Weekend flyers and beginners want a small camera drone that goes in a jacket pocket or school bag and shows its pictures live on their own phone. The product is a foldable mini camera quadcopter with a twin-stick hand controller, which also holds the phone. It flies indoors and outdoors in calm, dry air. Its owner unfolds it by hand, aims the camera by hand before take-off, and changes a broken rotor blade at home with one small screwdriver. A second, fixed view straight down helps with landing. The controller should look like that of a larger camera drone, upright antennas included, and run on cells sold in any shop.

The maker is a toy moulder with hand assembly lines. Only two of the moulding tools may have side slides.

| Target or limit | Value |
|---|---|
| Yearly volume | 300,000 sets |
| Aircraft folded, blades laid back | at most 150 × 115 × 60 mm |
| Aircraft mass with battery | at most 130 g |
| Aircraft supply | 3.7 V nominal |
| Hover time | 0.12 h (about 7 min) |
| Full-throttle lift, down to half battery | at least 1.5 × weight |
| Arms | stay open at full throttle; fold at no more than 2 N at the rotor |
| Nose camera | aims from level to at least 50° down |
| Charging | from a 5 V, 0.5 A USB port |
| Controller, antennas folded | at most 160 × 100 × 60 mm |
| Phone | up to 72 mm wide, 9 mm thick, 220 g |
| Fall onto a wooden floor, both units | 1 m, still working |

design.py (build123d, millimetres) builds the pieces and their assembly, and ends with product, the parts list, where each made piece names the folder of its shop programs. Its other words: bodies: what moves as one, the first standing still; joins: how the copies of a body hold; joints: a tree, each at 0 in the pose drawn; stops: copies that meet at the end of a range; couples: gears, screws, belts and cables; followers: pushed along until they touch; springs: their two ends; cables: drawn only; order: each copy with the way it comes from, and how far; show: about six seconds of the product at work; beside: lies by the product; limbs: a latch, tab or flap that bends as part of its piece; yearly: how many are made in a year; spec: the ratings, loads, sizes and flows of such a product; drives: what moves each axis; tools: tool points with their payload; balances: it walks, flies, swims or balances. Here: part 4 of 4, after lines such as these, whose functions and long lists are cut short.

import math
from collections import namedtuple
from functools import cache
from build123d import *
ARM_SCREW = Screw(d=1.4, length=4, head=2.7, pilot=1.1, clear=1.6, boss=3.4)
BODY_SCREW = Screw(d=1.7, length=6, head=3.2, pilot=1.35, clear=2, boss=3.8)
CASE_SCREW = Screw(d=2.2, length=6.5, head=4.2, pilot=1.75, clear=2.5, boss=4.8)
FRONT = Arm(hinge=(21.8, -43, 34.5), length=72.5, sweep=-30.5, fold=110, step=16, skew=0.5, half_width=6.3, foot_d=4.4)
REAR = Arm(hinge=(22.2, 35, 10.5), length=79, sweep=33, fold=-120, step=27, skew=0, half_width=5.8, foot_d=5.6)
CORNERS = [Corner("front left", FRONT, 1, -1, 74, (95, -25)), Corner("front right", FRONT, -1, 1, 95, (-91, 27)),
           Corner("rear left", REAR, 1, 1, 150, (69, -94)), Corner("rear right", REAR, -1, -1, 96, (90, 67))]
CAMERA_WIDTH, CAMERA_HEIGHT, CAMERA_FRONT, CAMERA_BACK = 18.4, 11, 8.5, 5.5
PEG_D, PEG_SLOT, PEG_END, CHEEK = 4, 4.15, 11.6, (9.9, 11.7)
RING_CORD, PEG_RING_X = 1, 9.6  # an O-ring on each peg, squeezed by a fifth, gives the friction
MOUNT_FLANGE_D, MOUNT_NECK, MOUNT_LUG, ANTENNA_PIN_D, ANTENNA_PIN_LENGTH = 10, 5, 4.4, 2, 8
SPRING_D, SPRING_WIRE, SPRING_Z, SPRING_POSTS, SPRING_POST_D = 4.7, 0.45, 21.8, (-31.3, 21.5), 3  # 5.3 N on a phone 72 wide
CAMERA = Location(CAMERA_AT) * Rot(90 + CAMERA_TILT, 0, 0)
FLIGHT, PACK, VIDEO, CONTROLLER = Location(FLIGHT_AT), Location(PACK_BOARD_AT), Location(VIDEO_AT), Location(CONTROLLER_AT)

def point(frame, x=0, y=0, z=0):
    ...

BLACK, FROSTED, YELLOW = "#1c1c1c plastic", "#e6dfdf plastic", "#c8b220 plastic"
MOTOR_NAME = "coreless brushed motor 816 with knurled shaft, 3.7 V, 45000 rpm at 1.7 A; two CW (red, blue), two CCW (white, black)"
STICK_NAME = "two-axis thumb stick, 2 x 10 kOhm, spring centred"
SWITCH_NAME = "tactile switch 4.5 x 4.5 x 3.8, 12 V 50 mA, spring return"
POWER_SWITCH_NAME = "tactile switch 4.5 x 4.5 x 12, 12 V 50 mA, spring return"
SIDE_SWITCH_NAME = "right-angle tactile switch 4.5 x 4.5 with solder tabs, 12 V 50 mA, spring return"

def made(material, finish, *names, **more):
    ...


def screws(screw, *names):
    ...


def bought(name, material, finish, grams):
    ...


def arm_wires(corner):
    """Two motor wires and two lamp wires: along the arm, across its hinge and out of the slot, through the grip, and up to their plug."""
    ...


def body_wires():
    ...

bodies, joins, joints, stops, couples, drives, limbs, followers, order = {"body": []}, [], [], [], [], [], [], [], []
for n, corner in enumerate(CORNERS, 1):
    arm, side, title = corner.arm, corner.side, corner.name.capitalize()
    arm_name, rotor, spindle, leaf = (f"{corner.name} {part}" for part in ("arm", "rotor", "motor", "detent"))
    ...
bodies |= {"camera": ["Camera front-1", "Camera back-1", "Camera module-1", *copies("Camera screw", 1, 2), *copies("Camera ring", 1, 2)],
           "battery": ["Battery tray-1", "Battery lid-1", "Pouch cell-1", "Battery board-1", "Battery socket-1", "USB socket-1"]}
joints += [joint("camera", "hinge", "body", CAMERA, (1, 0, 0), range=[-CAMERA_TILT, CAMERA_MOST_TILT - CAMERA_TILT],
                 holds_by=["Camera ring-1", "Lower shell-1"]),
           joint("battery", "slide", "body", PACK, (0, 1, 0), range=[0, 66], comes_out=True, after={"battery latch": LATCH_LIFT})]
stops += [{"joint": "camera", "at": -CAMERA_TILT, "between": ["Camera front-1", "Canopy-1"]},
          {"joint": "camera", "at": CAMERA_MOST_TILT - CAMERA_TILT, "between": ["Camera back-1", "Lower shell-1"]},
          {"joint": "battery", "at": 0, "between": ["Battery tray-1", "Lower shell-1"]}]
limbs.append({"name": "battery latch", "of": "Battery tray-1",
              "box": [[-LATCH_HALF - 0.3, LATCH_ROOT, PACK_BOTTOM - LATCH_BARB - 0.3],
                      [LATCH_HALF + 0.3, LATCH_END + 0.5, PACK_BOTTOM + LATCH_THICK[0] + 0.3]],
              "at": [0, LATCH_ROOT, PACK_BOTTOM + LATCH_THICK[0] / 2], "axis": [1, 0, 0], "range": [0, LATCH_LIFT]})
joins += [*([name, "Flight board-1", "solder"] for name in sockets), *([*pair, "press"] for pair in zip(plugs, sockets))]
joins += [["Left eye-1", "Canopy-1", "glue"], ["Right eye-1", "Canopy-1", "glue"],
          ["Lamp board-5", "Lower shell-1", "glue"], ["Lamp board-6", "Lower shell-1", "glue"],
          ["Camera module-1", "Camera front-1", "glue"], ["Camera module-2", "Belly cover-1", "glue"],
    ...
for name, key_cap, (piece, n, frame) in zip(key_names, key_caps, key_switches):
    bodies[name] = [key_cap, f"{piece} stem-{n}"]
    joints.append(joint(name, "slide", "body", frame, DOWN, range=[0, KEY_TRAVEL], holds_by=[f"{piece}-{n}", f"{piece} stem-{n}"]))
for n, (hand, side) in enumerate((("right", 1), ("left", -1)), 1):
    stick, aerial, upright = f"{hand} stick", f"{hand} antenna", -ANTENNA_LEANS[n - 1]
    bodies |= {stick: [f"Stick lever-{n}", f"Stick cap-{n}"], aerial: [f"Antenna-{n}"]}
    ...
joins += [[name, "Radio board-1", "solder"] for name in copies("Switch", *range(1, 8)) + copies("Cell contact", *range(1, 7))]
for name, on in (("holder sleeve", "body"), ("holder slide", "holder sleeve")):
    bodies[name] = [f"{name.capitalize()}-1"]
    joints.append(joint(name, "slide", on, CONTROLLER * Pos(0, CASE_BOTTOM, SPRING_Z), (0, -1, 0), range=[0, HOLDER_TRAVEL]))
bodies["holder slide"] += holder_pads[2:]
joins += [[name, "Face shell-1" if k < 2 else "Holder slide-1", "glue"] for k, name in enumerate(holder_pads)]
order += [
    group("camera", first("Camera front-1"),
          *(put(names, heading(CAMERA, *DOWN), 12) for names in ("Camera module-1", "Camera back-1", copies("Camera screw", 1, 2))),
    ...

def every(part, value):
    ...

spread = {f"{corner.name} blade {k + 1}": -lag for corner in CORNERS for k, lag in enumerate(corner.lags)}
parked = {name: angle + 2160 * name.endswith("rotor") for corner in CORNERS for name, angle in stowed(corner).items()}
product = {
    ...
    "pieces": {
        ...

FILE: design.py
        **made("rubber EPDM", "black rubber", "Motor pad", "Holder pad"),
        **made("spring steel", "steel", "Holder spring"),
        **made("phosphor bronze", "tin", "Cell contact", flexible=True),
        **made("foam", "black foam", "Barometer foam"),
        **made("FR4", "green plastic", "Flight board", "Battery board", "Lamp board", "Radio board"),
        **screws(ARM_SCREW, "Arm screw", "Hub screw", "Camera screw", "Flight board screw", "Video board screw"),
        **screws(BODY_SCREW, "Body screw", "Belly screw", "Door screw", "Radio board screw"),
        **screws(CASE_SCREW, "Case screw"),
        "Motor": bought(MOTOR_NAME, "steel", "nickel", 2.9),
        "Motor rotor": bought(MOTOR_NAME, "steel", "steel", 0.7),
        "Bush": bought("oil-filled plain bush 2x4x2", "sintered bronze", "bronze", 0.13),
        "Camera module": bought("720p CMOS camera module with lens, 8 x 8", "plastic", BLACK, 0.4),
        "Video board": bought("2.4 GHz Wi-Fi video transmitter for two cameras, 3.7 V 0.3 A", "FR4", "blue plastic", 2.4),
        "Pouch cell": bought("lithium polymer pouch cell 902040, 3.7 V 600 mAh 25C", "aluminium", "aluminium", 14),
        "Battery socket": bought("two-pole socket for 2.8 x 0.8 blades, 15 A", "brass", BLACK, 0.4),
        "USB socket": bought("micro-USB B socket for board mounting", "steel", "steel", 0.3),
        "Battery plug": bought("two-pole panel plug with 2.8 x 0.8 blades and 20 AWG leads, 15 A", "brass", BLACK, 0.7),
        "Lead socket": bought("keyed wire-to-board socket, 4-pole, 1.5 mm pitch, 3 A", "plastic", "white plastic", 0.12),
        "Lead plug": bought("keyed crimp plug, 4-pole, 1.5 mm pitch, 3 A", "plastic", "white plastic", 0.08),
        "Eye socket": bought("keyed wire-to-board socket, 2-pole, 1.5 mm pitch, 3 A", "plastic", "white plastic", 0.07),
        "Eye plug": bought("keyed crimp plug, 2-pole, 1.5 mm pitch, 3 A", "plastic", "white plastic", 0.04),
        "Power switch": bought(POWER_SWITCH_NAME, "plastic", "steel", 0.1),
        "Power switch stem": bought(POWER_SWITCH_NAME, "plastic", BLACK, 0.05),
        "Switch": bought(SWITCH_NAME, "plastic", "steel", 0.1),
        "Switch stem": bought(SWITCH_NAME, "plastic", BLACK, 0.02),
        "Side switch": bought(SIDE_SWITCH_NAME, "plastic", "steel", 0.15),
        "Side switch stem": bought(SIDE_SWITCH_NAME, "plastic", BLACK, 0.02),
        "Stick unit": bought(STICK_NAME, "steel", "zinc steel", 3.5),
        "Stick lever": bought(STICK_NAME, "plastic", BLACK, 0.4),
        "Antenna pin": bought("centre-grooved pin ISO 8742 2x8", "steel", "blackened steel", 0.2),
        "Camera ring": {"bought": f"ORING {PEG_D}x{RING_CORD}"},
        "Antenna ring": {"bought": f"ORING {ANTENNA_PIN_D}x{RING_CORD}"},
        "AA cell": {"bought": "CELL AA", "grams": 23},
    },
    "bodies": bodies, "joins": joins, "joints": joints, "stops": stops,
    "couples": couples, "drives": drives, "limbs": limbs, "followers": followers,
    "springs": [{"copy": "Holder spring-1", "from": ["body", point(CONTROLLER, 0, SPRING_POSTS[1] - SPRING_POST_D / 2, SPRING_Z)],
                 "to": ["holder slide", point(CONTROLLER, 0, SPRING_POSTS[0] + SPRING_POST_D / 2, SPRING_Z)]}],
    "tools": [{"on": "Camera front-1", "at": point(CAMERA, z=CAMERA_FRONT), "payload_kg": 0}],
    "balances": True,
    "beside": ["Back shell-1"],
    #   VBAT, 3.7 V, 4.6 A in hover: pouch cell > two leads > 12 A fuse and protection (it trips at 12 to 18 A) > 15 A socket and plug >
    #     two leads > flight board, whose 2 mOhm shunt carries all the current. The controller ramps the motors, and holds the sum to 9.5 A.
    #   Each motor, 2.2 A at full throttle: VBAT and a low-side MOSFET with a freewheel diode, by the arm's plug and two 26 AWG wires.
    #     The four switch in turn, so the shunt shows each one's current: over 4 A for 0.2 s is a blocked rotor, and stops them all.
    #     In that time a 6.5 A stall warms its wires by 3 K and its winding by 20. No brakes or encoders.
    #   Six lamps, 12 mA each: VBAT and one low-side MOSFET, by two wires each, in the arms' plugs and the eyes' own.
    #   Video board, 0.3 A: switched VBAT and the serial link, by a four-wire lead and its plug; a socket on it for each camera's lead.
    #   3.0 V, 40 mA: regulator on switched VBAT, for the controller, radio, inertial sensor, barometer and shunt amplifier.
    #   The power key latches switched VBAT on and off; with it off, pull-downs keep all four motors stopped.
    #   Charging, 5 V, with the pack out: USB socket > linear charger set to 0.4 A > protection and pouch cell, all on the pack's board.
    #   Hand controller, 4.5 V, 40 mA: three AA cells > contacts soldered into its board > resettable fuse and diode; no cables.
    "cables": [*(lead for corner in CORNERS for lead in arm_wires(corner)), *body_wires()],
    "order": order,
    "show": [
        {"light": True, "seconds": 0.3},
        {"move": {**spread, **every("rotor", 360), "left stick.tilt": -20}, "seconds": 0.8},
        {"move": {**every("rotor", 1800), "camera": 45, "right stick.lean": 20}, "seconds": 2.2, "steady": True},
        {"move": {**parked, "camera": 0, "left stick.tilt": 0, "right stick.lean": 0}, "seconds": 0.9},
        {"move": {f"{corner.name} arm": -REAR.fold for corner in CORNERS[2:]}, "seconds": 0.9},
        {"move": {**{f"{corner.name} arm": FRONT.fold for corner in CORNERS[:2]}, "left antenna": 85}, "seconds": 0.9}],
    # As drawn the aircraft weighs 117 g. It hovers at 6,700 rpm, and lifts 1.5 times its weight on a full cell, 1.3 on a half-spent one.
    "spec": {"grams": 117 + 124 + 69, "volts": 3.7, "run_hours": 0.12},
}
